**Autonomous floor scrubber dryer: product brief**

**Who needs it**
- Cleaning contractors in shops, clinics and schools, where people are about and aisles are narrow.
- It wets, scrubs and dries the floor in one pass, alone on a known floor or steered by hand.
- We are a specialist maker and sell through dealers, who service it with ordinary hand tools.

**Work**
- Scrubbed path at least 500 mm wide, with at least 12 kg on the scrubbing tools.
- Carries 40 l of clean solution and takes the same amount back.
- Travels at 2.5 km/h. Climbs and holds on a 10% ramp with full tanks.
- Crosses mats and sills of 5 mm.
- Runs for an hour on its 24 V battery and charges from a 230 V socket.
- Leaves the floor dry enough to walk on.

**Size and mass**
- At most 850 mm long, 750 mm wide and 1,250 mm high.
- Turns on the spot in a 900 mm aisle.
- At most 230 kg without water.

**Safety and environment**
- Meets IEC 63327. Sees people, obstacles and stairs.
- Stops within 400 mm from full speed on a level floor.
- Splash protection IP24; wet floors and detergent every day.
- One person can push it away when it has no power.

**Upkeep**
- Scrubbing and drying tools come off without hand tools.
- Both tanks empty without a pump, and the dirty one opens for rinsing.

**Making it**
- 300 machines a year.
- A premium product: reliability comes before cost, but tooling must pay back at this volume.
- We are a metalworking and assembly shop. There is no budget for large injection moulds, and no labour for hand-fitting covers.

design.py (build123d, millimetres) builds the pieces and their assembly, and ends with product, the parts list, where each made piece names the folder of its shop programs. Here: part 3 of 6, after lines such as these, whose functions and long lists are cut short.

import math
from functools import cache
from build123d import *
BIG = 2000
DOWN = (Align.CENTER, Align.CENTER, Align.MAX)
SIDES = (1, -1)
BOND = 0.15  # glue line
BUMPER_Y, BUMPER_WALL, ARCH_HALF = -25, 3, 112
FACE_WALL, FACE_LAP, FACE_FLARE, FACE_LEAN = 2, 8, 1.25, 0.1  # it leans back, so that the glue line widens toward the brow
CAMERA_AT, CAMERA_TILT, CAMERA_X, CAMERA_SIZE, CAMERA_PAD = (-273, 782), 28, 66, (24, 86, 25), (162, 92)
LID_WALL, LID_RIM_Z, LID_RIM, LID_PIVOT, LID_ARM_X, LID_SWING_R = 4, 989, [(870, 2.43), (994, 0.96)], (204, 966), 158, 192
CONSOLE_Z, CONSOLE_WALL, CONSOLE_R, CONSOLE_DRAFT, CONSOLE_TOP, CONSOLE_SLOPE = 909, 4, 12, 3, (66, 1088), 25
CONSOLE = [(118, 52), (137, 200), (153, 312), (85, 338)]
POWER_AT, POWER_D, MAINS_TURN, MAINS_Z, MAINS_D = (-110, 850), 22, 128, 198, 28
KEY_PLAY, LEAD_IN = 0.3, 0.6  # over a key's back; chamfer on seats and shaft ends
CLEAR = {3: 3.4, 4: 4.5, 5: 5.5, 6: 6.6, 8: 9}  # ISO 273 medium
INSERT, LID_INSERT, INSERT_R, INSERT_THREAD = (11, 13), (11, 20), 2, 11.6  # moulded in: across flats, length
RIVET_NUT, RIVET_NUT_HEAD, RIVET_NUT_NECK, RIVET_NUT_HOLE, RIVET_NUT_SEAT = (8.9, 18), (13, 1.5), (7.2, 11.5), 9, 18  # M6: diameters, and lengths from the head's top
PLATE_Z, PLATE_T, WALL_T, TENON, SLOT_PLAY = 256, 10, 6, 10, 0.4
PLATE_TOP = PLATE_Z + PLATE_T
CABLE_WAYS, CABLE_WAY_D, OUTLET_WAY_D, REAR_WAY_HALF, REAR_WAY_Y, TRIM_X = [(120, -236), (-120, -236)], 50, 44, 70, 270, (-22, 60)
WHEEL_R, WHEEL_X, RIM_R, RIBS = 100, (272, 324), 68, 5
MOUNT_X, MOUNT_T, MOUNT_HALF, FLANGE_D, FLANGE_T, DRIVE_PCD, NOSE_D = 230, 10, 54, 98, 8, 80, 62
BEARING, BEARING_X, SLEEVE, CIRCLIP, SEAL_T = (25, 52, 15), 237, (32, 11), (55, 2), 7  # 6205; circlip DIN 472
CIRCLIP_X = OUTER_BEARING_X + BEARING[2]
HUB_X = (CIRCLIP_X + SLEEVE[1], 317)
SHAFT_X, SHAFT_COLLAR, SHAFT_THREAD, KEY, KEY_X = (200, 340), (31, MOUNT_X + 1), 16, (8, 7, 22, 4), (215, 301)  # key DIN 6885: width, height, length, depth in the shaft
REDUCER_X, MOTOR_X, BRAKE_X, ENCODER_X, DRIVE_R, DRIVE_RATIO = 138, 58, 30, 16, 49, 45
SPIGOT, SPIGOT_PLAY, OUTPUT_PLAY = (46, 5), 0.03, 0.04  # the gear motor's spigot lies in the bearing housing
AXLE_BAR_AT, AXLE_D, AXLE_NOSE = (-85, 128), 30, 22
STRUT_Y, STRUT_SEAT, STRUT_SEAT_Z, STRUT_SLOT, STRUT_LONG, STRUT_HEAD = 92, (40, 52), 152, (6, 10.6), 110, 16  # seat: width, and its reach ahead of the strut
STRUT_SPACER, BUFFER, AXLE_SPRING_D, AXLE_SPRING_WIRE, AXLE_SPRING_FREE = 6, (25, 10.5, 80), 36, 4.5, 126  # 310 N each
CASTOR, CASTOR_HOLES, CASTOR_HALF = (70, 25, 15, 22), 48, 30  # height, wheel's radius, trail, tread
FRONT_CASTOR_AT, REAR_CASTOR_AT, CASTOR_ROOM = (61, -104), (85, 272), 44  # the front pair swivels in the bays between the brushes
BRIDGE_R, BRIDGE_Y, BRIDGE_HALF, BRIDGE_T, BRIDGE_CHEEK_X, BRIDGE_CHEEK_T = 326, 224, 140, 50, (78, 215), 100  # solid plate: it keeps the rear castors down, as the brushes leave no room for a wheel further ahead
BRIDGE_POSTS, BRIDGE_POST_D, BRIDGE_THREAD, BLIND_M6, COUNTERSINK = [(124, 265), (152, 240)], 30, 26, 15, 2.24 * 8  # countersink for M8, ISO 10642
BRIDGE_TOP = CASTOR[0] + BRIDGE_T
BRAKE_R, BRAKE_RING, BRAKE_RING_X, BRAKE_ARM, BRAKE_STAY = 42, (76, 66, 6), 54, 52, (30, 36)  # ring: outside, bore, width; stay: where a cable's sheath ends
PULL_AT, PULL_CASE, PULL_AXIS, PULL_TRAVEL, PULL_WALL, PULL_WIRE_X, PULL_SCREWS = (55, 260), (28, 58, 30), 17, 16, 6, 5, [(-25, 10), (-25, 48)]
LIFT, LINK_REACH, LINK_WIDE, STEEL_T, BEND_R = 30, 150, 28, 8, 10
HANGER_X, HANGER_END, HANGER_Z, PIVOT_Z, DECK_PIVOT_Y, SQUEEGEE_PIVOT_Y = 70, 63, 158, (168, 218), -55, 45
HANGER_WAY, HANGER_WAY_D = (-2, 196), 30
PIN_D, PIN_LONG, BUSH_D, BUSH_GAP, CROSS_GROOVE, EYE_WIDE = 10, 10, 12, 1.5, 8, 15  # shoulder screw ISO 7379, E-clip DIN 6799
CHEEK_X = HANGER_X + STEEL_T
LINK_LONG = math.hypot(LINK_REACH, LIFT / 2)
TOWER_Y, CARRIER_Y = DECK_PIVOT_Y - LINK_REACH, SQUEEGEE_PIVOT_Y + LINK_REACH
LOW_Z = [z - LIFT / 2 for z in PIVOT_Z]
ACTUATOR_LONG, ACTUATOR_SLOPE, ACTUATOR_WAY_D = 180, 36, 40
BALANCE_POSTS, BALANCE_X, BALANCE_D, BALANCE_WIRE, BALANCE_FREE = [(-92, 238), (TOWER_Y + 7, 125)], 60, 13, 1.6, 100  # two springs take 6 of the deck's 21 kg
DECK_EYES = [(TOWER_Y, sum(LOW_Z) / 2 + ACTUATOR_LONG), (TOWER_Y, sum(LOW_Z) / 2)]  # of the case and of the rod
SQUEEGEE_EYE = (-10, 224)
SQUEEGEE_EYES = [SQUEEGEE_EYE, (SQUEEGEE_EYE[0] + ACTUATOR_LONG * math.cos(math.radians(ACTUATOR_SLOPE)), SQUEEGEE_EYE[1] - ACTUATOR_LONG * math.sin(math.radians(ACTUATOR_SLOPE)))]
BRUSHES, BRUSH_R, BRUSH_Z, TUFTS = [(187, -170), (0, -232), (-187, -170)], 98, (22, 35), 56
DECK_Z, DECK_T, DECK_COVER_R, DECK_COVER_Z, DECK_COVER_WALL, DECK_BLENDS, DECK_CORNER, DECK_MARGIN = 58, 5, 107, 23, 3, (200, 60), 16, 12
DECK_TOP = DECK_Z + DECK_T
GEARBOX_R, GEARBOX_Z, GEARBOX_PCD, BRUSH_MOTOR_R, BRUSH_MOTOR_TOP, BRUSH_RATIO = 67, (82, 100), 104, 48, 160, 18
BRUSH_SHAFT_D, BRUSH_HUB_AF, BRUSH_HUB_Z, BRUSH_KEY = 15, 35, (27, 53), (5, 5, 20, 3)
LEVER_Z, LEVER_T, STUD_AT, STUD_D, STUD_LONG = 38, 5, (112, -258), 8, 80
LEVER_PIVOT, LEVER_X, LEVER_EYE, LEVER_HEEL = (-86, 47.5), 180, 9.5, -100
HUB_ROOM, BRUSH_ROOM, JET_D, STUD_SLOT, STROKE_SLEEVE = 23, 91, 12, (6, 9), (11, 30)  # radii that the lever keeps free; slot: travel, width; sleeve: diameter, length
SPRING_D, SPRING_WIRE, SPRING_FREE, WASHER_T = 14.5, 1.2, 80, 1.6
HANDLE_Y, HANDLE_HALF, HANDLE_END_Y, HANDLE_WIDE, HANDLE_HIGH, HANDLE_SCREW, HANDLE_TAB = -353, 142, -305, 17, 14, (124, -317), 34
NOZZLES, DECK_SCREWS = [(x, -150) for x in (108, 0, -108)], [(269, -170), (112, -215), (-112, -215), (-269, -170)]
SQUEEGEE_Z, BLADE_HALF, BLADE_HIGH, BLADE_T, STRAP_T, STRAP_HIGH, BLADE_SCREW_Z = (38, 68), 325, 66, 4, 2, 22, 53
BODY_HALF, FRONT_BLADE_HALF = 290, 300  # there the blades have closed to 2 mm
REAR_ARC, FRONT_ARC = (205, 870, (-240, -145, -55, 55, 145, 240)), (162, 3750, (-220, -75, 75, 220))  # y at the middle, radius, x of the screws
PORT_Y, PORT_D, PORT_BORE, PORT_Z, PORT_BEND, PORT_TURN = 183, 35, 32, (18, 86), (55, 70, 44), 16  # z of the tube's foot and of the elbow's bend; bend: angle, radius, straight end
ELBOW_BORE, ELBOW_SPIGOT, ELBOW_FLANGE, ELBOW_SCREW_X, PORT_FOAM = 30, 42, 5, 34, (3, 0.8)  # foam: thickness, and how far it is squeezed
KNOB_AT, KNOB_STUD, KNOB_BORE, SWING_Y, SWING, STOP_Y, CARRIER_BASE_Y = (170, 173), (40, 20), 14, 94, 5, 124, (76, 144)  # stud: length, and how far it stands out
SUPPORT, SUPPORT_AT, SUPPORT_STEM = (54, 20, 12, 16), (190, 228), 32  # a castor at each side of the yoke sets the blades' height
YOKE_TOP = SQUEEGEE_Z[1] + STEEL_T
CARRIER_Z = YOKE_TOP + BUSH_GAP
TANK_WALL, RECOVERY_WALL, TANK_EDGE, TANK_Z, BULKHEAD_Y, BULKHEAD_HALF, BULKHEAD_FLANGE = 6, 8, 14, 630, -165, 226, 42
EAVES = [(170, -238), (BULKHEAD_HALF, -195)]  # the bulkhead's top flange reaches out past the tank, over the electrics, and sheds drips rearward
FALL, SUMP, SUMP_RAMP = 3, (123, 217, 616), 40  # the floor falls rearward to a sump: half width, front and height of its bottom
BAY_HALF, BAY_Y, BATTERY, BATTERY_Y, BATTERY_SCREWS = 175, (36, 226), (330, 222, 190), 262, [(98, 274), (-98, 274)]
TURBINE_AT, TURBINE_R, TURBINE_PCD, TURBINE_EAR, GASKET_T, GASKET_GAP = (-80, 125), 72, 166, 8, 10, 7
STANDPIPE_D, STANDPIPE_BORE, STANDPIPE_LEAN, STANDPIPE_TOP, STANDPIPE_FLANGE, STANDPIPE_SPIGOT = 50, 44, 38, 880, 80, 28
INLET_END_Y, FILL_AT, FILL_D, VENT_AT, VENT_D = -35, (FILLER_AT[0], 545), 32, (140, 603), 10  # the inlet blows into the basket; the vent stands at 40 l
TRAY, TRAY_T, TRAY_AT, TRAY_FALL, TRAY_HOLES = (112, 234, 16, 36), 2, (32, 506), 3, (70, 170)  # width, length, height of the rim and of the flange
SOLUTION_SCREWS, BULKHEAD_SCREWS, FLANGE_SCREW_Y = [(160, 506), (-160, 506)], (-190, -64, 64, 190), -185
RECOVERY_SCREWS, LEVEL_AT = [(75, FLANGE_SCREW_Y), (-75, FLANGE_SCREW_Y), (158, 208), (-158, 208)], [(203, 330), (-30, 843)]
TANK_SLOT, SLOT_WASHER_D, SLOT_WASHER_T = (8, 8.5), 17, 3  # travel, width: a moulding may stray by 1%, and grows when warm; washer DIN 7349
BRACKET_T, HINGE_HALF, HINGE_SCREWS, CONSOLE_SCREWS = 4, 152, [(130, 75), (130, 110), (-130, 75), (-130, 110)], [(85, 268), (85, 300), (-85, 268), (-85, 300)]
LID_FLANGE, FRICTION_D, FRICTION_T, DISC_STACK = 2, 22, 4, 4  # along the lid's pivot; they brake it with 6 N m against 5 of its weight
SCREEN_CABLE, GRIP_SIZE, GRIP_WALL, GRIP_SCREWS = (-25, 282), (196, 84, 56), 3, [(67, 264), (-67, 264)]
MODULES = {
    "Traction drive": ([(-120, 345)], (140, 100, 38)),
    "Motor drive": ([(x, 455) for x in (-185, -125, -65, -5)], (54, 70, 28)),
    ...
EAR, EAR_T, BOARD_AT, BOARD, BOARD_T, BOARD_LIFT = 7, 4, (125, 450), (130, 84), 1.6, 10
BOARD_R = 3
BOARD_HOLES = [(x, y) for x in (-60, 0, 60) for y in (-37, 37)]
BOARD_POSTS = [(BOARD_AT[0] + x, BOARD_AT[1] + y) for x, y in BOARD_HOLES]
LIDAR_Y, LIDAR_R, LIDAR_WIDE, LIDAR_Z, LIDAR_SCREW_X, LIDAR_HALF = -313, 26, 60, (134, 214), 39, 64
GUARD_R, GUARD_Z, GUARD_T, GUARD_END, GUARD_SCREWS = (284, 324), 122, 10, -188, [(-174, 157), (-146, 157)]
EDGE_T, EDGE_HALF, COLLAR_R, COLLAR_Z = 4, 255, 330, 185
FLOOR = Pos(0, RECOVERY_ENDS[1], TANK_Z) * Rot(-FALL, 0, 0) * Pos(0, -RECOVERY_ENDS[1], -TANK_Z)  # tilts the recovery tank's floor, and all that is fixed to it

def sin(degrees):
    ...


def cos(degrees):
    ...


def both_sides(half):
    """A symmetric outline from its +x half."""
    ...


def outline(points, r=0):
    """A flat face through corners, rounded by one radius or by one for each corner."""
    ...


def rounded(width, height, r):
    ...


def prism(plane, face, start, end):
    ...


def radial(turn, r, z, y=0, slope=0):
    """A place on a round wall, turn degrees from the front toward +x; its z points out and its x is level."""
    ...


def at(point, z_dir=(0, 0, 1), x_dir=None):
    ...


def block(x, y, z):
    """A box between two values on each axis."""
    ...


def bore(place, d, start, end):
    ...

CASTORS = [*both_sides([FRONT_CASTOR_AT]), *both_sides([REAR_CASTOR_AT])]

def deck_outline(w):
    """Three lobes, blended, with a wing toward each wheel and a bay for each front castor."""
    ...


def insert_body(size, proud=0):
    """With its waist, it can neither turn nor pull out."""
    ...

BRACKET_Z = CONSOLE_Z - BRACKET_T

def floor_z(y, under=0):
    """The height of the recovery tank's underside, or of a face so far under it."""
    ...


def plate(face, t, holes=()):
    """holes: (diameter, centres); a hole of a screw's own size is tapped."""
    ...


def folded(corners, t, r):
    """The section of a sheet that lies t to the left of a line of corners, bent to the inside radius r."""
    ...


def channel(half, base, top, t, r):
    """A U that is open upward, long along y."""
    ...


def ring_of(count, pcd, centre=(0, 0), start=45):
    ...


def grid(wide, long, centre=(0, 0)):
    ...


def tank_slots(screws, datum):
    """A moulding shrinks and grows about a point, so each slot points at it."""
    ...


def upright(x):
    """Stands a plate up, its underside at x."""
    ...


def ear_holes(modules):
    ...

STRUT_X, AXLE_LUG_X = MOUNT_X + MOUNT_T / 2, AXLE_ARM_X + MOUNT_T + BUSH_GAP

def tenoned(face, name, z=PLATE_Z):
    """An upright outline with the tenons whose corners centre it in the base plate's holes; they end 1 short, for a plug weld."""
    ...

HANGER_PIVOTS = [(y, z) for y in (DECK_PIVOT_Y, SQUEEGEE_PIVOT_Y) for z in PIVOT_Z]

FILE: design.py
def make_guard():
    """It passes under the scanner, and round the outer gearboxes when they are raised."""
    inner, outer = GUARD_R
    with BuildSketch() as face:
        with Locations((0, BUMPER_Y)):
            Circle(outer)
            Circle(inner, mode=Mode.SUBTRACT)
        add(outline(both_sides([(AXLE_LUG_X, -400), (AXLE_LUG_X, GUARD_END)])), mode=Mode.INTERSECT)
        with Locations(BRUSHES[0], BRUSHES[2]):
            Circle(GEARBOX_R + 3, mode=Mode.SUBTRACT)
        fillet([v for v in face.vertices() if abs(v.X) < BRUSHES[0][0]], 10)
    return plate(face.sketch, GUARD_T)


def make_guard_ear():
    """It stands on the guard's end, and reaches back over the axle's arm."""
    foot, toe, (y, z) = GUARD_Z + GUARD_T, GUARD_END - 15, GUARD_SCREWS[1]
    face = outline([(toe, foot), (GUARD_END, foot), (y + 13, z - 13), (y + 13, z + 13), (toe, z + 13)], [0, 0, 8, 8, 20])
    return plate(face, STEEL_T, [(8, GUARD_SCREWS)])


def make_spring_seat():
    """The strut's screw runs in its slot."""
    (wide, reach), (travel, slot) = STRUT_SEAT, STRUT_SLOT
    with BuildSketch() as face:
        add(outline(both_sides([(wide / 2, -reach), (wide / 2, wide / 2)]), [4, wide / 2 - 2, wide / 2 - 2, 4]))
        SlotCenterToCenter(travel, slot, rotation=90, mode=Mode.SUBTRACT)
    return plate(face.sketch, STEEL_T)


AXLE_SPRING_LONG = PLATE_Z - STRUT_SEAT_Z - STEEL_T


def make_axle_spring():
    return tube(AXLE_SPRING_D, AXLE_SPRING_D - 2 * AXLE_SPRING_WIRE, 0, AXLE_SPRING_LONG)


def make_hanger():
    """It arches over the gear motor, and reaches round the axle's bar to the front castors."""
    front, rear, foot = FRONT_CASTOR_AT[1] - CASTOR_HALF, FRONT_CASTOR_AT[1] + CASTOR_HALF, CASTOR[0] + STEEL_T
    throat, jaw = (v - AXLE_D / 2 - room for v, room in zip(AXLE_BAR_AT, (3, 7)))
    face = outline([(front, foot), (rear, foot), (rear, jaw - 8), (throat, jaw), (throat, HANGER_Z), (HANGER_END, HANGER_Z), (HANGER_END, PLATE_Z), (front, PLATE_Z)], [0, 0, 6, 12, 12, 10, 0, 0])
    return plate(tenoned(face, "hanger"), STEEL_T, [(8, HANGER_PIVOTS), (6, BALANCE_POSTS[:1]), (PIN_D + 0.2, [SQUEEGEE_EYE]), (HANGER_WAY_D, [HANGER_WAY])])


def make_castor_seat():
    """A pad for each front castor; between them it clears the middle brush."""
    (x, y), half = FRONT_CASTOR_AT, CASTOR_HALF
    face = outline(both_sides([(x - half, y - 8), (x - half, y - half), (x + half, y - half), (x + half, y + half)]), 6)
    return plate(face, STEEL_T, [(6, [p for c in CASTORS[:2] for p in grid(CASTOR_HOLES, CASTOR_HOLES, c)])])


def legs(name):
    """All that lies under the base plate, and a folded piece's tenons."""
    return prism(Plane.YZ, tenoned(outline([(-400, 0), (400, 0), (400, PLATE_Z), (-400, PLATE_Z)]), name), -400, 400)


def bridge_outline(left, right):
    """The part of the base's round that lies behind the squeegee, between two values of x."""
    with BuildSketch() as face:
        Circle(BRIDGE_R)
        add(outline([(left, BRIDGE_Y), (right, BRIDGE_Y), (right, 400), (left, 400)]), mode=Mode.INTERSECT)
        fillet(face.vertices(), 6)
    return face.sketch


PULL_PLACE = Pos(*PULL_AT, BRIDGE_TOP)


def bridge_threads():
    """For the rear castors and the brakes' release; z points out of the plate."""
    return [*(at((*p, 0), (0, 0, -1)) for c in CASTORS[2:] for p in grid(CASTOR_HOLES, CASTOR_HOLES, c)), *(Pos(*PULL_AT, BRIDGE_T) * Pos(*p) for p in PULL_SCREWS)]


def make_castor_bridge():
    with BuildPart() as bridge:
        add(plate(bridge_outline(-BRIDGE_HALF, BRIDGE_HALF), BRIDGE_T))
        add([bore(p, 6, -BLIND_M6, 0) for p in bridge_threads()], mode=Mode.SUBTRACT)
    return bridge.part


def make_bridge_cheek():
    """It overhangs the squeegee's castor; hoses and looms rise between the two cheeks."""
    return plate(bridge_outline(*BRIDGE_CHEEK_X), BRIDGE_CHEEK_T)


BRIDGE_POST_LONG = PLATE_Z - BRIDGE_TOP - BRIDGE_CHEEK_T


def make_bridge_post():
    with BuildPart() as post:
        Cylinder(BRIDGE_POST_D / 2, BRIDGE_POST_LONG, align=DOWN)
        Cylinder(4, BRIDGE_THREAD, align=DOWN, mode=Mode.SUBTRACT)
    return post.part


def make_lidar_bracket():
    """Its floor is a collar that stands 12 ahead of the scanner's case, close behind the bumper."""
    flat, leg = LIDAR_HALF - 2 * WALL_T - 2, 15
    with BuildSketch() as plan:
        add(outline(both_sides([(flat, -400), (flat, LIDAR_Y - leg), (LIDAR_HALF, LIDAR_Y - leg), (LIDAR_HALF, LIDAR_Y + leg)])))
        with Locations((0, BUMPER_Y)):
            Circle(COLLAR_R, mode=Mode.INTERSECT)
        with Locations((0, LIDAR_Y)):
            RectangleRounded(LIDAR_WIDE + 3, LIDAR_WIDE + 3, 11.5, mode=Mode.SUBTRACT)
    with BuildPart() as bracket:
        add(channel(LIDAR_HALF, COLLAR_Z, PLATE_TOP, WALL_T, WALL_T))
        add(legs("lidar"), mode=Mode.INTERSECT)
        add(prism(Plane.XY, plan.sketch, 0, PLATE_TOP), mode=Mode.INTERSECT)
        add([bore(Pos(side * LIDAR_SCREW_X, LIDAR_Y), 4, 0, PLATE_Z) for side in SIDES], mode=Mode.SUBTRACT)
    return bracket.part


ROOF_Z = TANK_Z - WALL_T
TURBINE_SCREWS = ring_of(3, TURBINE_PCD, TURBINE_AT, 30)
TRAY_PLACE = Pos(BAY_HALF - WALL_T, *TRAY_AT) * Rot(-TRAY_FALL, 0, 0)
TRAY_SCREWS = [TRAY_PLACE * at((-TRAY_T, y, TRAY[3] - 9), (-1, 0, 0)) for y in TRAY_HOLES]


def make_bay_wall():
    face = outline([*((y, PLATE_TOP) for y in BAY_Y), *((y, floor_z(y, WALL_T)) for y in BAY_Y[::-1])])
    return plate(tenoned(face, "bay", PLATE_TOP), WALL_T, [(4, [tuple(p.position)[1:] for p in TRAY_SCREWS])])


def make_bay_roof():
    """The solution tank's barbs pass down through the front notch, and the sump hangs in the rear one."""
    with BuildSketch() as face:
        add(outline(both_sides([(BAY_HALF, BAY_Y[0]), (BAY_HALF, BAY_Y[1])]), 2))
        add(outline([(x, BAY_Y[0] + y) for x, y in ((FILL_AT[0] - FILL_D, -20), (VENT_AT[0] + 16, -20), (VENT_AT[0] + 16, 36), (FILL_AT[0] - FILL_D, 36))], 8), mode=Mode.SUBTRACT)
        add(outline(both_sides([(SUMP[0] + 22, SUMP[1] - 25), (SUMP[0] + 22, 300)]), 8), mode=Mode.SUBTRACT)
        add(tank_slots(RECOVERY_SCREWS[2:], (0, FLANGE_SCREW_Y)), mode=Mode.SUBTRACT)
    return plate(face.sketch, WALL_T, [(STANDPIPE_FLANGE + 10, [TURBINE_AT]), (4, TURBINE_SCREWS)])


def make_drip_tray():
    """Under the barbs and the fill hose; it falls rearward, and ends behind the battery."""
    wide, long, rim, flange = TRAY
    with BuildPart() as tray:
        add(prism(Plane.XZ, folded([(-wide, rim), (-wide, 0), (0, 0), (0, flange)], TRAY_T, TRAY_T), -long, 0))
        add([bore(TRAY_PLACE.inverse() * p, CLEAR[4], -TRAY_T, 0) for p in TRAY_SCREWS], mode=Mode.SUBTRACT)
    return tray.part


PANEL_FACE = Plane((0, BULKHEAD_Y - WALL_T, 0), x_dir=(1, 0, 0), z_dir=(0, -1, 0)).location


def make_bulkhead():
    """The two holes in its top flange locate the recovery tank."""
    toe, eaves, notch = BULKHEAD_Y - BULKHEAD_FLANGE, EAVES[0][1] - 1, TOWER_Y + ACTUATOR_WAY_D / 2
    section = folded([(toe, PLATE_TOP), (BULKHEAD_Y, PLATE_TOP), (BULKHEAD_Y, floor_z(BULKHEAD_Y)), (eaves, floor_z(eaves))], WALL_T, WALL_T)
    holes = [*((p, 4) for p in ear_holes(MODULES)), *((p, 3) for p in BOARD_POSTS), (LEVEL_AT[0], 26)]
    with BuildPart() as bulkhead:
        add(prism(Plane.YZ, section, -BULKHEAD_HALF, BULKHEAD_HALF))
        foot = prism(Plane.XY, outline(both_sides([(BULKHEAD_HALF, toe), (BULKHEAD_HALF, 0)]), [20, 0, 0, 20]), PLATE_Z, TANK_Z)
        add(foot + FLOOR * prism(Plane.XY, outline(both_sides([*EAVES, (BULKHEAD_HALF, 0)]), [20, 20, 0, 0, 20, 20]), TANK_Z - 40, TANK_Z + 1), mode=Mode.INTERSECT)
        add(prism(Plane.XY, Pos(0, notch - 30) * rounded(ACTUATOR_WAY_D, 60, 8), PLATE_Z, PLATE_TOP + 20), mode=Mode.SUBTRACT)
        add([bore(PANEL_FACE * Pos(*p), d, -WALL_T, 0) for p, d in holes], mode=Mode.SUBTRACT)
        add([prism(Plane(PANEL_FACE), slot, -WALL_T, 0) for slot in tank_slots(SOLUTION_SCREWS, (0, PLATE_TOP))], mode=Mode.SUBTRACT)
        add([bore(Pos(x, FLANGE_SCREW_Y, PLATE_TOP), CLEAR[6], 0, WALL_T) for x in BULKHEAD_SCREWS], mode=Mode.SUBTRACT)
        add([bore(FLOOR * Pos(*p, ROOF_Z), TANK_SLOT[1], 0, WALL_T) for p in RECOVERY_SCREWS[:2]], mode=Mode.SUBTRACT)
    return bulkhead.part


def make_actuator_lug():
    (y, z), root = DECK_EYES[0], BULKHEAD_Y - WALL_T
    return plate(outline([(y - 12, z - 12), (root, z - 12), (root, z + 40), (y - 12, z + 8)], [10, 0, 0, 10]), STEEL_T, [(8, [(y, z)])])


def make_hinge_bracket():
    (y, z), flat, r = LID_PIVOT, HINGE_HALF - 2 * BRACKET_T, 15
    plan = [(flat - 1, CONSOLE[0][1] + 6), (flat - 1, y - 32), (flat - 6, y - 32), (flat - 6, y - 26), (HINGE_HALF, y - 26), (HINGE_HALF, y + 26), (flat - 6, y + 26), (CONSOLE_SCREWS[0][0] + 20, CONSOLE_SCREWS[1][1] + 12)]
    with BuildSketch() as ear:
        add(outline([(0, BRACKET_Z), (400, BRACKET_Z), (400, CONSOLE_Z + 8), (y + 26, CONSOLE_Z + 8), (y + r, z + r), (y - r, z + r), (y - 26, CONSOLE_Z + 8), (0, CONSOLE_Z + 8)], [0, 0, 0, 0, r - 1, r - 1, 0, 0]))
        with Locations(LID_PIVOT):
            Circle(STUD_D / 2 + 0.1, mode=Mode.SUBTRACT)
    with BuildPart() as bracket:
        add(channel(HINGE_HALF, BRACKET_Z, z + 2 * r, BRACKET_T, BRACKET_T))
        add(prism(Plane.XY, outline(both_sides(plan)), BRACKET_Z, z + 2 * r), mode=Mode.INTERSECT)
        add(prism(Plane.YZ, ear.sketch, -HINGE_HALF, HINGE_HALF), mode=Mode.INTERSECT)
        for screws in (HINGE_SCREWS, CONSOLE_SCREWS):
            add([prism(Plane.XY, slot, BRACKET_Z, CONSOLE_Z) for slot in tank_slots(screws, (0, (screws[0][1] + screws[1][1]) / 2))], mode=Mode.SUBTRACT)
        add(bore(Pos(*SCREEN_CABLE, BRACKET_Z), 22, 0, BRACKET_T), mode=Mode.SUBTRACT)
    return bracket.part


CAMERA_PROUD, CAMERA_SCREW_Y, CAMERA_SHEET = 4, 22.5, 2
CAMERA_BACK = CAMERA_PROUD - CAMERA_SIZE[2]


def make_camera_bracket():
    """A hat section: its crown is bonded behind the face, its brims carry the cameras."""
    crown, brim, low, high = 44, CAMERA_X + CAMERA_SIZE[0] / 2, CAMERA_BACK - CAMERA_SHEET, -FACE_WALL - BOND - CAMERA_SHEET
    with BuildPart() as bracket:
        add(prism(Plane.XZ, folded([(-brim, low), (-crown, low), (-crown, high), (crown, high), (crown, low), (brim, low)], CAMERA_SHEET, CAMERA_SHEET), -CAMERA_SCREW_Y - 8, CAMERA_SCREW_Y + 8))
        add([bore(Pos(*p), CLEAR[3], low, 0) for p in grid(2 * CAMERA_X, 2 * CAMERA_SCREW_Y)], mode=Mode.SUBTRACT)
    return bracket.part


# ---- Wheel bearings: z runs outward along the axle ----


def revolved(profile, r=0):
    """A round piece from its (radius, z) corners."""
    with BuildPart() as piece:
        with BuildSketch(Plane.XZ):
            add(outline(profile, r))
        revolve(axis=Axis.Z)
    return piece.part


def tube(outside, inside, start, end):
    return revolved([(inside / 2, start), (outside / 2, start), (outside / 2, end), (inside / 2, end)])


def keyed(d, key, start, end):
    """A hub's bore with its keyway, DIN 6885."""
    wide, high, _, deep = key
    return [bore(Location(), d, start, end), block((0, d / 2 - deep + high + KEY_PLAY), (-wide / 2, wide / 2), (start, end))]


def key_place(d, key, z):
    return at((d / 2 - key[3], 0, z), (1, 0, 0), (0, 0, 1))


def key_shape(key, high):
    with BuildPart() as piece:
        with BuildSketch():
            SlotOverall(key[2], key[0])
        extrude(amount=high)
    return piece.part


FLANGE_X = MOUNT_X + MOUNT_T
NOSE_X = HUB_X[0] - 1
LIP_X, LIP_D, CIRCLIP_GROOVE = MOUNT_X + 1, SPIGOT[0], CIRCLIP[1] + 0.15
SHAFT_SHOULDER, RELIEF, SLEEVE_BORE = HUB_X[1] - 3, (SHAFT_THREAD - 3, 3), BEARING[0] + 0.1


def make_bearing_housing():
    seat, nose, flange, lip, c = BEARING[1] / 2, NOSE_D / 2, FLANGE_D / 2, LIP_X, LEAD_IN
    groove = [(seat, CIRCLIP_X + CIRCLIP_GROOVE), (CIRCLIP[0] / 2, CIRCLIP_X + CIRCLIP_GROOVE), (CIRCLIP[0] / 2, CIRCLIP_X), (seat, CIRCLIP_X)]
    outside = [(nose - c, lip), (nose, lip + c), (nose, FLANGE_X), (flange, FLANGE_X), (flange, FLANGE_X + FLANGE_T), (nose, FLANGE_X + FLANGE_T), (nose, NOSE_X - c), (nose - c, NOSE_X)]
    with BuildPart() as housing:
        add(revolved([(LIP_D / 2, lip), *outside, (seat + c, NOSE_X), (seat, NOSE_X - c), *groove, (seat, BEARING_X), (LIP_D / 2, BEARING_X)]))
        add([bore(Pos(*p), CLEAR[8], FLANGE_X, FLANGE_X + FLANGE_T) for p in ring_of(4, DRIVE_PCD)], mode=Mode.SUBTRACT)
    return housing.part


def make_wheel_shaft():
    (start, end), r, thread, collar, shoulder = SHAFT_X, BEARING[0] / 2, SHAFT_THREAD / 2, SHAFT_COLLAR[0] / 2, SHAFT_SHOULDER
    plug = r - OUTPUT_PLAY / 2
    relief = [(RELIEF[0] / 2, shoulder), (RELIEF[0] / 2, shoulder + RELIEF[1]), (thread, shoulder + RELIEF[1])]
    with BuildPart() as shaft:
        add(revolved([(0, start), (plug - 1, start), (plug, start + 1), (plug, SHAFT_COLLAR[1]), (collar, SHAFT_COLLAR[1]), (collar, BEARING_X), (r, BEARING_X), (r, shoulder - LEAD_IN), (r - LEAD_IN, shoulder), *relief, (thread, end - 1.5), (thread - 1.5, end), (0, end)]))
        add([key_place(BEARING[0], KEY, z) * key_shape(KEY, KEY[1]) for z in KEY_X], mode=Mode.SUBTRACT)
    return shaft.part


def make_shaft_sleeve():
    """One parts the bearings, one runs in the seal."""
    outside, inside, long, c = SLEEVE[0] / 2, SLEEVE_BORE / 2, SLEEVE[1], LEAD_IN
    return revolved([(inside, 0), (outside - c, 0), (outside, c), (outside, long - c), (outside - c, long), (inside, long)])


# ---- Lifts ----


def make_link():
    with BuildSketch() as face:
        with Locations((LINK_LONG / 2, 0)):
            SlotCenterToCenter(LINK_LONG, LINK_WIDE)
    return plate(face.sketch, STEEL_T, [(BUSH_D, [(0, 0), (LINK_LONG, 0)])])


SPACER = (14, 1.5, HANGER_X - EYE_WIDE / 2 - 1)  # diameter, wall, length
CLIP_X, CLIP_GROOVE, CROSS_HALF = CHEEK_X + 0.2, 1.3, CHEEK_X + 4.5


def make_cross_shaft():
    r, groove = PIN_D / 2, CROSS_GROOVE / 2
    half = [(r, CLIP_X), (groove, CLIP_X), (groove, CLIP_X + CLIP_GROOVE), (r, CLIP_X + CLIP_GROOVE), (r, CROSS_HALF - LEAD_IN), (r - LEAD_IN, CROSS_HALF), (0, CROSS_HALF)]
    return revolved([*((x, -z) for x, z in half[::-1]), *half])


def make_spacer_tube():
    d, wall, long = SPACER
    return tube(d, d - 2 * wall, 0, long)


def make_tower():
    half, top = LINK_WIDE / 2, LOW_Z[1] + LINK_WIDE / 2
    face = outline([(TOWER_Y - 20, DECK_TOP), (TOWER_Y + 36, DECK_TOP), (TOWER_Y + half, LOW_Z[0] - 20), (TOWER_Y + half, top), (TOWER_Y - half, top), (TOWER_Y - half, LOW_Z[0] - 20)], [0, 0, 20, 12, 12, 0])
    return plate(face, STEEL_T, [(8, [(TOWER_Y, z) for z in LOW_Z]), (6, BALANCE_POSTS[1:]), (PIN_D + 0.2, [DECK_EYES[1]])])


BALANCE_LONG = math.dist(*BALANCE_POSTS) - 6


def make_balance_spring():
    """It is drawn from post to post, without its hooks."""
    return tube(BALANCE_D, BALANCE_D - 2 * BALANCE_WIRE, 0, BALANCE_LONG)


def make_carrier():
    (front, rear), half, (y, z) = CARRIER_BASE_Y, LINK_WIDE / 2, SQUEEGEE_EYES[1]
    knee, top = CARRIER_Z + STEEL_T + BEND_R + 6, LOW_Z[1] + half
    side = outline([(front, CARRIER_Z), (rear, CARRIER_Z), (rear, knee), (CARRIER_Y + half, LOW_Z[0] - half), (CARRIER_Y + half, top), (CARRIER_Y - half, top), (CARRIER_Y - half, LOW_Z[0] + 20), (front, knee + 8)], [0, 0, 8, 12, 12, 12, 20, 8])
    with BuildPart() as carrier:
        add(channel(CHEEK_X, CARRIER_Z, top + 10, STEEL_T, BEND_R))
        add(Pos(-CHEEK_X) * upright(0) * plate(side, 2 * CHEEK_X, [(8, [(CARRIER_Y, z) for z in LOW_Z]), (PIN_D + 0.2, [(y, z)])]), mode=Mode.INTERSECT)
        add([bore(Pos(0, y, CARRIER_Z), 8, 0, STEEL_T) for y in (SWING_Y, STOP_Y)], mode=Mode.SUBTRACT)
    return carrier.part


# ---- Brush deck ----

ARM_X = CHEEK_X + BUSH_GAP
GEARBOX_SCREWS = [p for centre in BRUSHES for p in ring_of(4, GEARBOX_PCD, centre)]
STUDS = both_sides([STUD_AT])


def make_deck_plate():
    travel, wide = STUD_SLOT
    with BuildSketch() as face:
        add(deck_outline(0))
        offset(amount=-DECK_MARGIN)
        with Locations(*[(x, y - travel / 2) for x, y in STUDS]):
            SlotCenterToCenter(travel, wide, rotation=90, mode=Mode.SUBTRACT)
    return plate(face.sketch, DECK_T, [(40.4, BRUSHES), (CLEAR[6], GEARBOX_SCREWS), (5, DECK_SCREWS), (10.5, NOZZLES)])


def make_release_lever():
    """It covers the rear half of each brush, and so presses on both sides of its hub, along its middle line. Two tongues pass between the brushes and carry the handle."""
    (x, end), half, (hub_x, outer), middle, back = HANDLE_SCREW, HANDLE_TAB / 2, BRUSHES[0], BRUSHES[1][1], NOZZLES[1][1] - 10
    corners = [(78, back), (104, back + 25), (LEVER_X - 30, LEVER_HEEL), (LEVER_X + 22, LEVER_HEEL), (hub_x + 38, outer + 30), (hub_x + 38, outer), (x + half, outer), (x + half, end - 11), (x - half, end - 11), (x - half, middle - 50), (60, middle)]
    with BuildSketch() as face:
        add(outline(both_sides(corners)))
        with Locations(*BRUSHES):
            Circle(HUB_ROOM, mode=Mode.SUBTRACT)
        add([Pos(*p) * (Circle(BRUSH_ROOM, mode=Mode.PRIVATE) & Rectangle(BIG, BIG, align=(Align.CENTER, Align.MAX), mode=Mode.PRIVATE)) for p in BRUSHES], mode=Mode.SUBTRACT)
        fillet(face.vertices(), 3)
    return plate(face.sketch, LEVER_T, [(6.2, STUDS), (CLEAR[4], both_sides([HANDLE_SCREW])), (JET_D, [NOZZLES[0], NOZZLES[2]])])


def make_lever_arm():
    """Its step lies on the lever's heel."""
    (y, z), r, top, toe = LEVER_PIVOT, LEVER_EYE, LEVER_Z + LEVER_T, LEVER_HEEL - 26
    face = outline([(toe, top), (LEVER_HEEL, top), (LEVER_HEEL, z - r), (y + r, z - r), (y + r, z + r), (LEVER_HEEL, z + r), (toe, top + 6)], [0, 0, 0, r - 0.5, r - 0.5, 10, 2])
    return plate(face, STEEL_T, [(BUSH_D, [LEVER_PIVOT])])


def make_lever_lug():
    (y, z), r = LEVER_PIVOT, LEVER_EYE
    return plate(outline([(y - r, z - r), (y + r, z - r), (y + r, DECK_Z), (y - r - 16, DECK_Z), (y - r, z)], [6, r - 0.5, 0, 0, 0]), STEEL_T, [(8, [LEVER_PIVOT])])


SPRING_LONG = LEVER_Z + LEVER_T + STUD_LONG - WASHER_T - DECK_TOP

SET_SCREW_AT = at((0, BRUSH_HUB_AF / 2, BRUSH_HUB_Z[1] - 9), (0, 1, 0))


def make_release_spring():
    return tube(SPRING_D, SPRING_D - 2 * SPRING_WIRE, 0, SPRING_LONG)


def make_brush_hub():
    low, high = BRUSH_HUB_Z
    with BuildPart() as hub:
        with BuildSketch(Plane.XY.offset(low)):
            RegularPolygon(BRUSH_HUB_AF / 2, 6, major_radius=False)
        extrude(amount=high - low)
        add([*keyed(BRUSH_SHAFT_D, BRUSH_KEY, low, high), bore(SET_SCREW_AT, 6, -BRUSH_HUB_AF / 2, 0)], mode=Mode.SUBTRACT)
    return hub.part


# ---- Squeegee: it is bowed round centres far ahead of it ----


def bow(arc, near, far, low, high, half):
    """A curved strip between two distances behind an arc; its ends are square to it."""
    y, r, _ = arc
    turn = math.degrees(math.asin(half / r))
    section = Plane.XZ * outline([(r + near, low), (r + far, low), (r + far, high), (r + near, high)])
    return Pos(0, y - r) * Rot(0, 0, 90 - turn) * Solid.revolve(section.faces()[0], 2 * turn, Axis.Z)


def blade_screws(arc, way, out=0):
    """way is 1 on the rear face and -1 on the front."""
    y, r, xs = arc
    return [radial(180 - math.degrees(math.asin(x / r)), r + way * out, BLADE_SCREW_Z, y - r) * Rot(0, 90 - 90 * way, 0) for x in xs]


KNOBS = both_sides([KNOB_AT])
PORT_SEAT_D, BLADE_SCREW_DEEP, KNOB_STUD_DEEP = PORT_D + 0.1, 14, 24


def make_squeegee_body():
    low, high = SQUEEGEE_Z
    with BuildPart() as body:
        with BuildSketch(Plane.XY.offset(low)) as plan:
            for (y, r, _), mode in ((REAR_ARC, Mode.ADD), (FRONT_ARC, Mode.SUBTRACT)):
                with Locations((0, y - r)):
                    Circle(r, mode=mode)
            Rectangle(2 * BODY_HALF, BIG / 2, mode=Mode.INTERSECT)
            fillet(plan.vertices(), 1.5)
        extrude(amount=high - low)
        add([bore(Pos(0, PORT_Y), PORT_SEAT_D, low, high), *(bore(Pos(*p), 8, high - KNOB_STUD_DEEP, high) for p in KNOBS)], mode=Mode.SUBTRACT)
        add([bore(p, 6, -BLADE_SCREW_DEEP, 1) for p in blade_screws(REAR_ARC, 1) + blade_screws(FRONT_ARC, -1)], mode=Mode.SUBTRACT)
    return body.part


def strip(arc, way, near, t, low, high, half, notches=()):
    with BuildPart() as piece:
        add(bow(arc, *sorted((way * near, way * (near + t))), low, high, half))
        add([bore(p, CLEAR[6], -1, 8) for p in blade_screws(arc, way)], mode=Mode.SUBTRACT)
        for place in blade_screws((*arc[:2], notches), way):
            add(place * block((-NOTCH_WIDE / 2, NOTCH_WIDE / 2), (-BLADE_HIGH, NOTCH_HIGH - BLADE_SCREW_Z), (-1, 8)), mode=Mode.SUBTRACT)
    return piece.part


STRAP_Z = (BLADE_SCREW_Z - STRAP_HIGH / 2, BLADE_SCREW_Z + STRAP_HIGH / 2)
NOTCH_WIDE, NOTCH_HIGH, BLADE_NOTCHES = 6, 7, range(-240, 241, 60)  # they let the water in


def make_rear_blade():
    return strip(REAR_ARC, 1, 0, BLADE_T, 0, BLADE_HIGH, BLADE_HALF)


def make_front_blade():
    return strip(FRONT_ARC, -1, 0, BLADE_T, 0, BLADE_HIGH, FRONT_BLADE_HALF, BLADE_NOTCHES)


def make_rear_strap():
    return strip(REAR_ARC, 1, BLADE_T, STRAP_T, *STRAP_Z, BODY_HALF)


def make_front_strap():
    return strip(FRONT_ARC, -1, BLADE_T, STRAP_T, *STRAP_Z, FRONT_BLADE_HALF)


def bent_way(start, straight, angle, r, leg):
    """Up the z axis, round a bend toward +x, and straight on."""
    knee, heading = Vector(r * (1 - cos(angle)), 0, straight + r * sin(angle)), Vector(sin(angle), 0, cos(angle))
    return Wire([Edge.make_line((0, 0, start), (0, 0, straight)), Edge.make_tangent_arc((0, 0, straight), (0, 0, 1), knee), Edge.make_line(knee, knee + heading * leg)])


def way_end(way):
    return at(way @ 1, way % 1)


def pipe(way, d):
    return Solid.sweep(Face(Wire.make_circle(d / 2, Plane(way @ 0, z_dir=way % 0))), way)


ELBOW_SCREWS, ELBOW_FOOT = both_sides([(ELBOW_SCREW_X, PORT_Y)]), SQUEEGEE_Z[1] + PORT_FOAM[0] - PORT_FOAM[1]
PORT_WAY = Pos(0, PORT_Y) * Rot(0, 0, 90 - PORT_TURN) * bent_way(ELBOW_FOOT, PORT_Z[1], *PORT_BEND)


def make_port_tube():
    """Reaches down between the blades, and ends flush with the body's top."""
    return tube(PORT_D, PORT_BORE, PORT_Z[0], SQUEEGEE_Z[1])


def make_port_elbow():
    """It stays on the yoke, leans toward the notch in the base plate, and takes a hose cuff of 35."""
    with BuildPart() as elbow:
        with BuildSketch(Plane.XY.offset(YOKE_TOP)):
            with Locations((0, PORT_Y)):
                RectangleRounded(2 * ELBOW_SCREW_X + 20, ELBOW_SPIGOT + 6, 16)
            with Locations(*ELBOW_SCREWS):
                Circle(CLEAR[6] / 2, mode=Mode.SUBTRACT)
        extrude(amount=ELBOW_FLANGE)
        add([rod(ELBOW_SPIGOT, ELBOW_FOOT, YOKE_TOP, 0, PORT_Y), pipe(PORT_WAY, PORT_D)])
        add(pipe(PORT_WAY, ELBOW_BORE), mode=Mode.SUBTRACT)
    return elbow.part


def make_port_gasket():
    with BuildSketch() as face:
        Circle(ELBOW_SPIGOT / 2)
    return plate(face.sketch, PORT_FOAM[0], [(PORT_BORE, [(0, 0)])])


def make_yoke():
    """It keeps the castors and the hose. With the lift up and both knobs off, the squeegee drops from its studs' holes, and slides out sideways behind the tyres."""
    (x, y), (far, rear) = KNOB_AT, SUPPORT_AT
    with BuildSketch() as face:
        add(outline(both_sides([(20, SWING_Y - 18), (x + 16, y - 18), (far + 15, rear + 14), (far - 13, rear + 14), (x - 24, y + 18), (ELBOW_SCREW_X, PORT_Y + 30)]), 8))
        SlotArc(Edge.make_circle(STOP_Y - SWING_Y, Plane((0, SWING_Y, 0)), 90 - SWING, 90 + SWING), PIN_D + 0.2, mode=Mode.SUBTRACT)
    return plate(face.sketch, STEEL_T, [(BUSH_D, [(0, SWING_Y)]), (CLEAR[8], KNOBS + both_sides([SUPPORT_AT])), (ELBOW_SPIGOT + SLOT_PLAY, [(0, PORT_Y)]), (6, ELBOW_SCREWS)])


def make_io_board():
    return plate(rounded(*BOARD, BOARD_R), BOARD_T, [(3.2, BOARD_HOLES)])


# ---- Standard parts ----


def hexagon(af, start, end):
    with BuildPart() as piece:
        with BuildSketch(Plane.XY.offset(start)):
            RegularPolygon(af / 2, 6, major_radius=False)
        extrude(amount=end - start)
    return piece.part


def socketed(profile, af, top, deep):
    with BuildPart() as screw:
        add(revolved([(0, profile[0][1]), *profile, (0, top)]))
        add(hexagon(af, top - deep, top), mode=Mode.SUBTRACT)
    return screw.part


@cache
def make_button_screw(d, long):
    """ISO 7380."""
    head, high, af = {3: (5.7, 1.65, 2), 4: (7.6, 2.2, 2.5), 5: (9.5, 2.75, 3), 6: (10.5, 3.3, 4)}[d]
    return socketed([(0.4 * d, -long), (d / 2, 0.1 * d - long), (d / 2, 0), (head / 2, 0), (head / 2, 0.15 * high), (0.43 * head, 0.55 * high), (0.62 * af, high)], af, high, 0.6 * high)


@cache
def make_collar_screw(d, long):
    """ISO 7380-2."""
    collar, edge, head, high, af = {5: (11.8, 1, 8.7, 2.75, 3), 6: (13.6, 1.2, 10, 3.3, 4)}[d]
    return socketed([(0.4 * d, -long), (d / 2, 0.1 * d - long), (d / 2, 0), (collar / 2, 0), (collar / 2, edge), (head / 2, edge), (0.43 * head, 0.7 * high), (0.62 * af, high)], af, high, 0.6 * high)


@cache
def make_cap_screw(long):
    """ISO 4762 M8."""
    return socketed([(3.4, -long), (4, 0.6 - long), (4, 0), (6.5, 0), (6.5, 7.2), (5.8, 8)], 6, 8, 4.4)


@cache
def make_shoulder_screw(d, long):
    """ISO 7379."""
    thread, end, neck, head, high, af = {8: (6, 11, 4.6, 13, 5.5, 4), 10: (8, 13, 6.25, 16, 7, 5)}[d]
    return socketed([(thread / 2 - 0.6, -end), (thread / 2, 0.6 - end), (thread / 2, -2.7), (neck / 2, -2.7), (neck / 2, 0), (d / 2 - 0.01, 0), (d / 2 - 0.01, long), (head / 2, long), (head / 2, long + high - 0.6), (head / 2 - 0.6, long + high)], af, long + high, 0.6 * high)


def make_set_screw(d, long):
    """ISO 4026."""
    return socketed([(d / 2 - 0.6, -long), (d / 2, 0.6 - long), (d / 2, 0)], d / 2, 0, 0.65 * d)


def make_sunk_screw(long):
    """ISO 10642 M8."""
    return socketed([(3.4, -long), (4, 0.6 - long), (4, 4 - COUNTERSINK / 2), (COUNTERSINK / 2, 0)], 5, 0, 3.5)


@cache
def make_tapping_screw(long):
    with BuildPart() as screw:
        add(revolved([(0, -long), (0.4, -long), (2.1, 3.4 - long), (2.1, 0), (4, 0), (4, 2), (2.6, 3.5), (0, 3.5)]))
        with Locations((0, 0, 3.5)), PolarLocations(0, 2, angular_range=180):
            Box(4.4, 0.9, 3.8, mode=Mode.SUBTRACT)
    return screw.part


def make_lock_nut():
    """DIN 6926 M16."""
    with BuildPart() as nut:
        add([revolved([(0, 0), (17.25, 0), (17.25, 2.4), (12, 4.7), (0, 4.7)]), hexagon(24, 0, 15.2), revolved([(0, 15.2), (11.3, 15.2), (9.6, 19.1), (0, 19.1)])])
        Cylinder(SHAFT_THREAD / 2, 50, mode=Mode.SUBTRACT)
    return nut.part


@cache
def make_nut(d, af, high):
    return union(hexagon(af, 0, high), less=[rod(d, 0, high)])


STUD_NUT, POST_NUT, PIVOT_NUT, NOZZLE_NUT, POWER_NUT, MAINS_NUT = (6, 10, 5.2), (6, 10, 3.2), (8, 13, 4), (10, 14, 3), (POWER_D, 25, 3), (MAINS_D, 34, 5)  # thread, across flats, height


def make_e_clip():
    """DIN 6799 8."""
    with BuildSketch() as face:
        Circle(8)
        Circle(CROSS_GROOVE / 2, mode=Mode.SUBTRACT)
        Polygon((0, 3.3), (0, -3.3), (3, -3.3), (9, -5), (9, 5), (3, 3.3), align=None, mode=Mode.SUBTRACT)
    return plate(face.sketch, 1)


def make_circlip():
    """DIN 472 52."""
    r = CIRCLIP[0] / 2
    with BuildSketch() as face:
        Circle(r)
        with Locations((0, -1)):
            Circle(r - 3.8, mode=Mode.SUBTRACT)
        with Locations(*both_sides([(6.3, 4.4 - r)])):
            Circle(2.9)
        Rectangle(7.6, 2 * r, align=(Align.CENTER, Align.MAX), mode=Mode.SUBTRACT)
    return plate(face.sketch, CIRCLIP[1], [(2, both_sides([(6.5, 4.4 - r)]))])


def make_bush():
    """Its flange stands on z = 0."""
    inside, outside = PIN_D / 2 + 0.03, BUSH_D / 2
    return revolved([(inside, 1), (inside, -STEEL_T), (outside, -STEEL_T), (outside, 0), (outside + 3, 0), (outside + 3, 1)])


def make_seal():
    r = BEARING[1] / 2
    return revolved([(SLEEVE[0] / 2, 2), (SLEEVE[0] / 2 + 2, 1), (SLEEVE[0] / 2 + 3, SEAL_T - 2), (r - 2, SEAL_T - 2), (r - 2, 0), (r, 0), (r, SEAL_T), (SLEEVE[0] / 2 + 1, SEAL_T), (SLEEVE[0] / 2, 3)])


def make_insert(d):
    return union(insert_body(INSERT), less=[rod(d, -INSERT_THREAD, 0)])


def make_lid_insert():
    return union(insert_body(LID_INSERT), rod(FRICTION_D, 0, LID_FLANGE), less=[rod(6, -INSERT_THREAD, LID_FLANGE)])


def make_rivet_nut():
    """Drawn before it is set, and without its knurl"""
    (body, long), (head, thick), (neck, deep) = RIVET_NUT, RIVET_NUT_HEAD, RIVET_NUT_NECK
    return revolved([(neck / 2, 0), (neck / 2, -deep), (3, -deep), (3, -long), (body / 2 - 0.4, -long), (body / 2, 0.4 - long), (body / 2, -thick), (head / 2, -thick), (head / 2, 0)])


def make_grommet(d, t):
    r = d / 2
    return revolved([(r - 2, -2), (r + 3, -2), (r + 3, 0), (r, 0), (r, t), (r + 3, t), (r + 3, t + 2), (r - 2, t + 2)], [1.5, 0, 0, 0, 0, 0, 0, 1.5])


def make_edge_trim():
    """Under the hoses and looms that rise behind the battery."""
    section = Pos(REAR_WAY_Y - 2, PLATE_Z + PLATE_T / 2) * rounded(8, PLATE_T + 4, 1.5)
    return union(prism(Plane.YZ, section, *TRIM_X), less=[block(TRIM_X, (0, REAR_WAY_Y), (PLATE_Z + 0.2, PLATE_TOP - 0.2))])


def make_standoff(d, long, stud):
    with BuildPart() as standoff:
        add([hexagon({3: 5.5, 6: 10}[d], 0, long), bore(Location(), d, -stud, 0)])
        add(bore(Location(), d, long - 2 * d, long), mode=Mode.SUBTRACT)
    return standoff.part


def make_star_knob():
    """DIN 6336 40, with a bush M8."""
    with BuildPart() as knob:
        add(revolved([(0, KNOB_BORE), (4, KNOB_BORE), (4, 0), (7, 0), (8, 13), (20, 15), (20, 26), (0, 26)], [0, 0, 0, 0, 0, 1, 3, 0]))
        with PolarLocations(23, 7):
            Cylinder(6.5, 60, mode=Mode.SUBTRACT)
    return knob.part


# ---- Bought units ----


def union(*lumps, less=()):
    with BuildPart() as unit:
        add(list(lumps))
        for lump in less:
            add(lump, mode=Mode.SUBTRACT)
    return unit.part


def rod(d, start, end, x=0, y=0):
    return bore(Pos(x, y), d, start, end)


def pad(wide, long, r, start, end, x=0, y=0):
    return prism(Plane.XY, Pos(x, y) * rounded(wide, long, r), start, end)


OUTPUT_X = SHAFT_X[0] - 3


def make_traction_case():
    r, end = (SPIGOT[0] - SPIGOT_PLAY) / 2, MOUNT_X + SPIGOT[1]
    inside = [(r, MOUNT_X), (r, end - LEAD_IN), (r - LEAD_IN, end), (17, end), (17, MOUNT_X + 0.2), (20.1, MOUNT_X + 0.2), (20.1, OUTPUT_X - 0.5), (6.1, OUTPUT_X - 0.5), (6.1, REDUCER_X), (44, REDUCER_X), (44, MOTOR_X + 4), (6.1, MOTOR_X + 4), (6.1, MOTOR_X)]
    outside = [(DRIVE_R - 1, MOTOR_X), (DRIVE_R - 1, REDUCER_X), (DRIVE_R, REDUCER_X), (DRIVE_R, MOUNT_X)]
    return union(revolved([*inside, *outside]), less=[rod(8, MOUNT_X - 16, MOUNT_X, *p) for p in ring_of(4, DRIVE_PCD)])


def make_traction_stator():
    return tube(88, 46, MOTOR_X + 6, REDUCER_X - 2)


def make_traction_rotor():
    return union(rod(12, ENCODER_X + 3, OUTPUT_X - 0.5), rod(44, MOTOR_X + 10, REDUCER_X - 6))


def make_traction_output():
    mouth = Solid.make_cone(BEARING[0] / 2, BEARING[0] / 2 + LEAD_IN, LEAD_IN, Plane.XY.offset(MOUNT_X - LEAD_IN))
    return union(rod(40, OUTPUT_X, MOUNT_X), less=[*keyed(BEARING[0], KEY, SHAFT_X[0] - 1, MOUNT_X), mouth])


def make_traction_brake():
    """A stay on each side of the lever lets it be cabled for either hand."""
    (outside, inside, wide), x = BRAKE_RING, BRAKE_RING_X
    stays = [block((20, BRAKE_ARM + 5), sorted(side * y for y in BRAKE_STAY), (x - 10, x + wide / 2)) for side in SIDES]
    grooves = [tube(outside + 2, inside, x - wide / 2, x + wide / 2), tube(2 * BRAKE_R + 1, inside, x - wide / 2, x + wide / 2) - stays]
    return union(tube(2 * BRAKE_R, 12.2, BRAKE_X, MOTOR_X), *stays, less=[*grooves, bore(at((BRAKE_ARM, 0, x), (0, 1, 0)), 5.2, -BRAKE_R, BRAKE_R)])


def make_brake_lever():
    """Turned either way, its ramps draw the armature off the disc."""
    outside, inside, wide = BRAKE_RING
    low, high = BRAKE_RING_X - wide / 2 + 0.2, BRAKE_RING_X + wide / 2 - 0.2
    return union(rod(outside, low, high), pad(BRAKE_ARM + 5, 10, 4, low, high, (BRAKE_ARM + 5) / 2), less=[rod(inside + 0.2, low, high)])


PULL_ROD, PULL_HEAD = at((0, 0, PULL_AXIS), (0, 1, 0), (1, 0, 0)), 8


def make_release_case():
    """The cables' sheaths end in its front wall; the lock and the switch lie round the rod."""
    wide, long, high = PULL_CASE
    window = block((3 - wide / 2, wide / 2 - 3), (PULL_WALL, PULL_WALL + PULL_HEAD + PULL_TRAVEL), (6, high))
    ways = [bore(PULL_ROD, 10.2, PULL_WALL, long), *(bore(PULL_ROD * Pos(side * PULL_WIRE_X, 0), 5.2, 0, PULL_WALL) for side in SIDES)]
    return union(pad(wide, long, 3, 0, high, 0, long / 2), pad(wide + 12, long, 3, 0, EAR_T, -wide / 2, long / 2), less=[window, *ways, *(rod(CLEAR[6], 0, EAR_T, *p) for p in PULL_SCREWS)])


def make_release_knob():
    neck = PULL_CASE[1] + 14
    knob = revolved([(0, PULL_WALL), (5, PULL_WALL), (5, neck - 4), (18, neck), (18, neck + 12), (0, neck + 14)], [0, 0, 0, 2, 4, 0])
    return union(PULL_ROD * knob, PULL_ROD * pad(20, 14, 2, PULL_WALL, PULL_WALL + PULL_HEAD))


def make_traction_encoder():
    return union(rod(56, ENCODER_X, BRAKE_X), less=[rod(12.2, ENCODER_X + 2, BRAKE_X)])


def make_tyre():
    inner, outer = WHEEL_X
    return revolved([(RIM_R, inner), (WHEEL_R, inner), (WHEEL_R, outer), (RIM_R, outer)], [0, 5, 5, 0])


def make_rim():
    (inner, outer), (low, high) = WHEEL_X, HUB_X
    with BuildPart() as rim:
        add(revolved([(0, low), (21, low), (21, low + 8), (RIM_R - 7, low + 8), (RIM_R - 6, inner), (RIM_R, inner), (RIM_R, outer + 1), (RIM_R - 3, outer + 1), (RIM_R - 4, outer - 2), (20, outer + 1), (19, high), (0, high)]))
        for k in range(RIBS):  # each rib leaves the hub at a slant
            add(Rot(0, 0, 20 + 360 * k / RIBS) * prism(Plane.XY, outline([(17, 12), (19, 8), (RIM_R - 5, 11), (RIM_R - 6, 19)]), outer - 4, outer + 2.5))
        add(keyed(BEARING[0], KEY, low, high), mode=Mode.SUBTRACT)
    return rim.part


def castor_axle(size):
    high, r, trail, _ = size
    return at((0, trail, r - high), (1, 0, 0))


def make_castor_plate():
    return union(pad(2 * CASTOR_HALF, 2 * CASTOR_HALF, 5, -2, 0), rod(36, -5.6, -2), rod(8, -12.2, -2), rod(12, -14, -12.2), less=[rod(6.4, -2, 0, *p) for p in grid(CASTOR_HOLES, CASTOR_HOLES)])


def make_castor_stem():
    return union(rod(8, -12.2, SUPPORT_STEM), hexagon(13, -2, 0), rod(36, -5.6, -2), rod(12, -14, -12.2))


def make_castor_fork(size):
    (high, r, trail, tread), axle = size, castor_axle(size)
    z, inside, outside = r - high, tread / 2 + 2.5, tread / 2 + 4.5
    cheek = outline([(-20, -10), (-20, -18), (trail - 2, z - 9), (trail + 11, z - 6), (20, -10)], [0, 0, 6, 6, 0])
    legs = prism(Plane.YZ, cheek, -outside, outside) - block((-inside, inside), (-50, 50), (-high, -12))
    return union(legs, rod(40, -10, -5.8), bore(axle, 6, -outside, outside), *(bore(axle, 10, *sorted((side * outside, side * (outside + 3.5)))) for side in SIDES), less=[rod(8.2, -13, 0)])


def make_castor_wheel(size):
    r, half = size[1], size[3] / 2
    return union(castor_axle(size) * revolved([(3.1, -half - 2.3), (7, -half - 2.3), (7, -half), (r, -half), (r, half), (7, half), (7, half + 2.3), (3.1, half + 2.3)], [0, 0, 0, 3, 3, 0, 0, 0]))


def eye_block(low, high):
    with BuildSketch() as face:
        with Locations((0, (low + high) / 2)):
            SlotOverall(high - low, 20, rotation=90)
    return prism(Plane.YZ, face.sketch, -EYE_WIDE / 2, EYE_WIDE / 2)


def make_actuator_case():
    """The origin is its eye; the rod leaves toward -z."""
    return union(eye_block(-26, 10), pad(66, 40, 14, -38, -14, 18), rod(24, -128, -38), rod(34, -84, -38, 32), less=[rod(14.2, -128, -44), bore(upright(0), PIN_D + 0.2, -10, 10)])


def make_actuator_rod():
    return union(eye_block(-ACTUATOR_LONG - 10, 19 - ACTUATOR_LONG), rod(14, 15 - ACTUATOR_LONG, -80), less=[bore(upright(0) * Pos(0, -ACTUATOR_LONG), PIN_D + 0.2, -10, 10)])


def make_brush_gearbox():
    waist, top = GEARBOX_Z
    lobes = [pad(22, 22, 5, DECK_TOP, waist).moved(Location((*p, 0), 45)) for p in ring_of(4, GEARBOX_PCD)]
    ribs = [Rot(0, 0, 90 * k) * pad(2 * GEARBOX_R - 14, 8, 2, DECK_TOP, waist) for k in range(2)]
    cap = revolved([(0, waist), (GEARBOX_R - 3, waist), (GEARBOX_R, waist + 3), (GEARBOX_R, top - 3), (GEARBOX_R - 3, top), (0, top)])
    return union(rod(2 * GEARBOX_R - 28, DECK_TOP, waist), rod(40, DECK_Z, DECK_TOP), *lobes, *ribs, cap, less=[rod(BRUSH_SHAFT_D + 0.1, DECK_Z, top - 8), rod(30.4, waist - 6.2, waist + 0.2), *(rod(6, DECK_TOP, DECK_TOP + 12, *p) for p in ring_of(4, GEARBOX_PCD))])


def make_brush_motor():
    return revolved([(0, GEARBOX_Z[1]), (BRUSH_MOTOR_R, GEARBOX_Z[1]), (BRUSH_MOTOR_R, BRUSH_MOTOR_TOP), (0, BRUSH_MOTOR_TOP)], [0, 0, 5, 0])


BRUSH_KEY_AT = key_place(BRUSH_SHAFT_D, BRUSH_KEY, sum(BRUSH_HUB_Z) / 2 + 1)


def make_brush_shaft():
    return union(rod(BRUSH_SHAFT_D, BRUSH_HUB_Z[0] + 1, GEARBOX_Z[1] - 9), rod(30, GEARBOX_Z[0] - 6, GEARBOX_Z[0]), less=[BRUSH_KEY_AT * key_shape(BRUSH_KEY, BRUSH_KEY[1])])
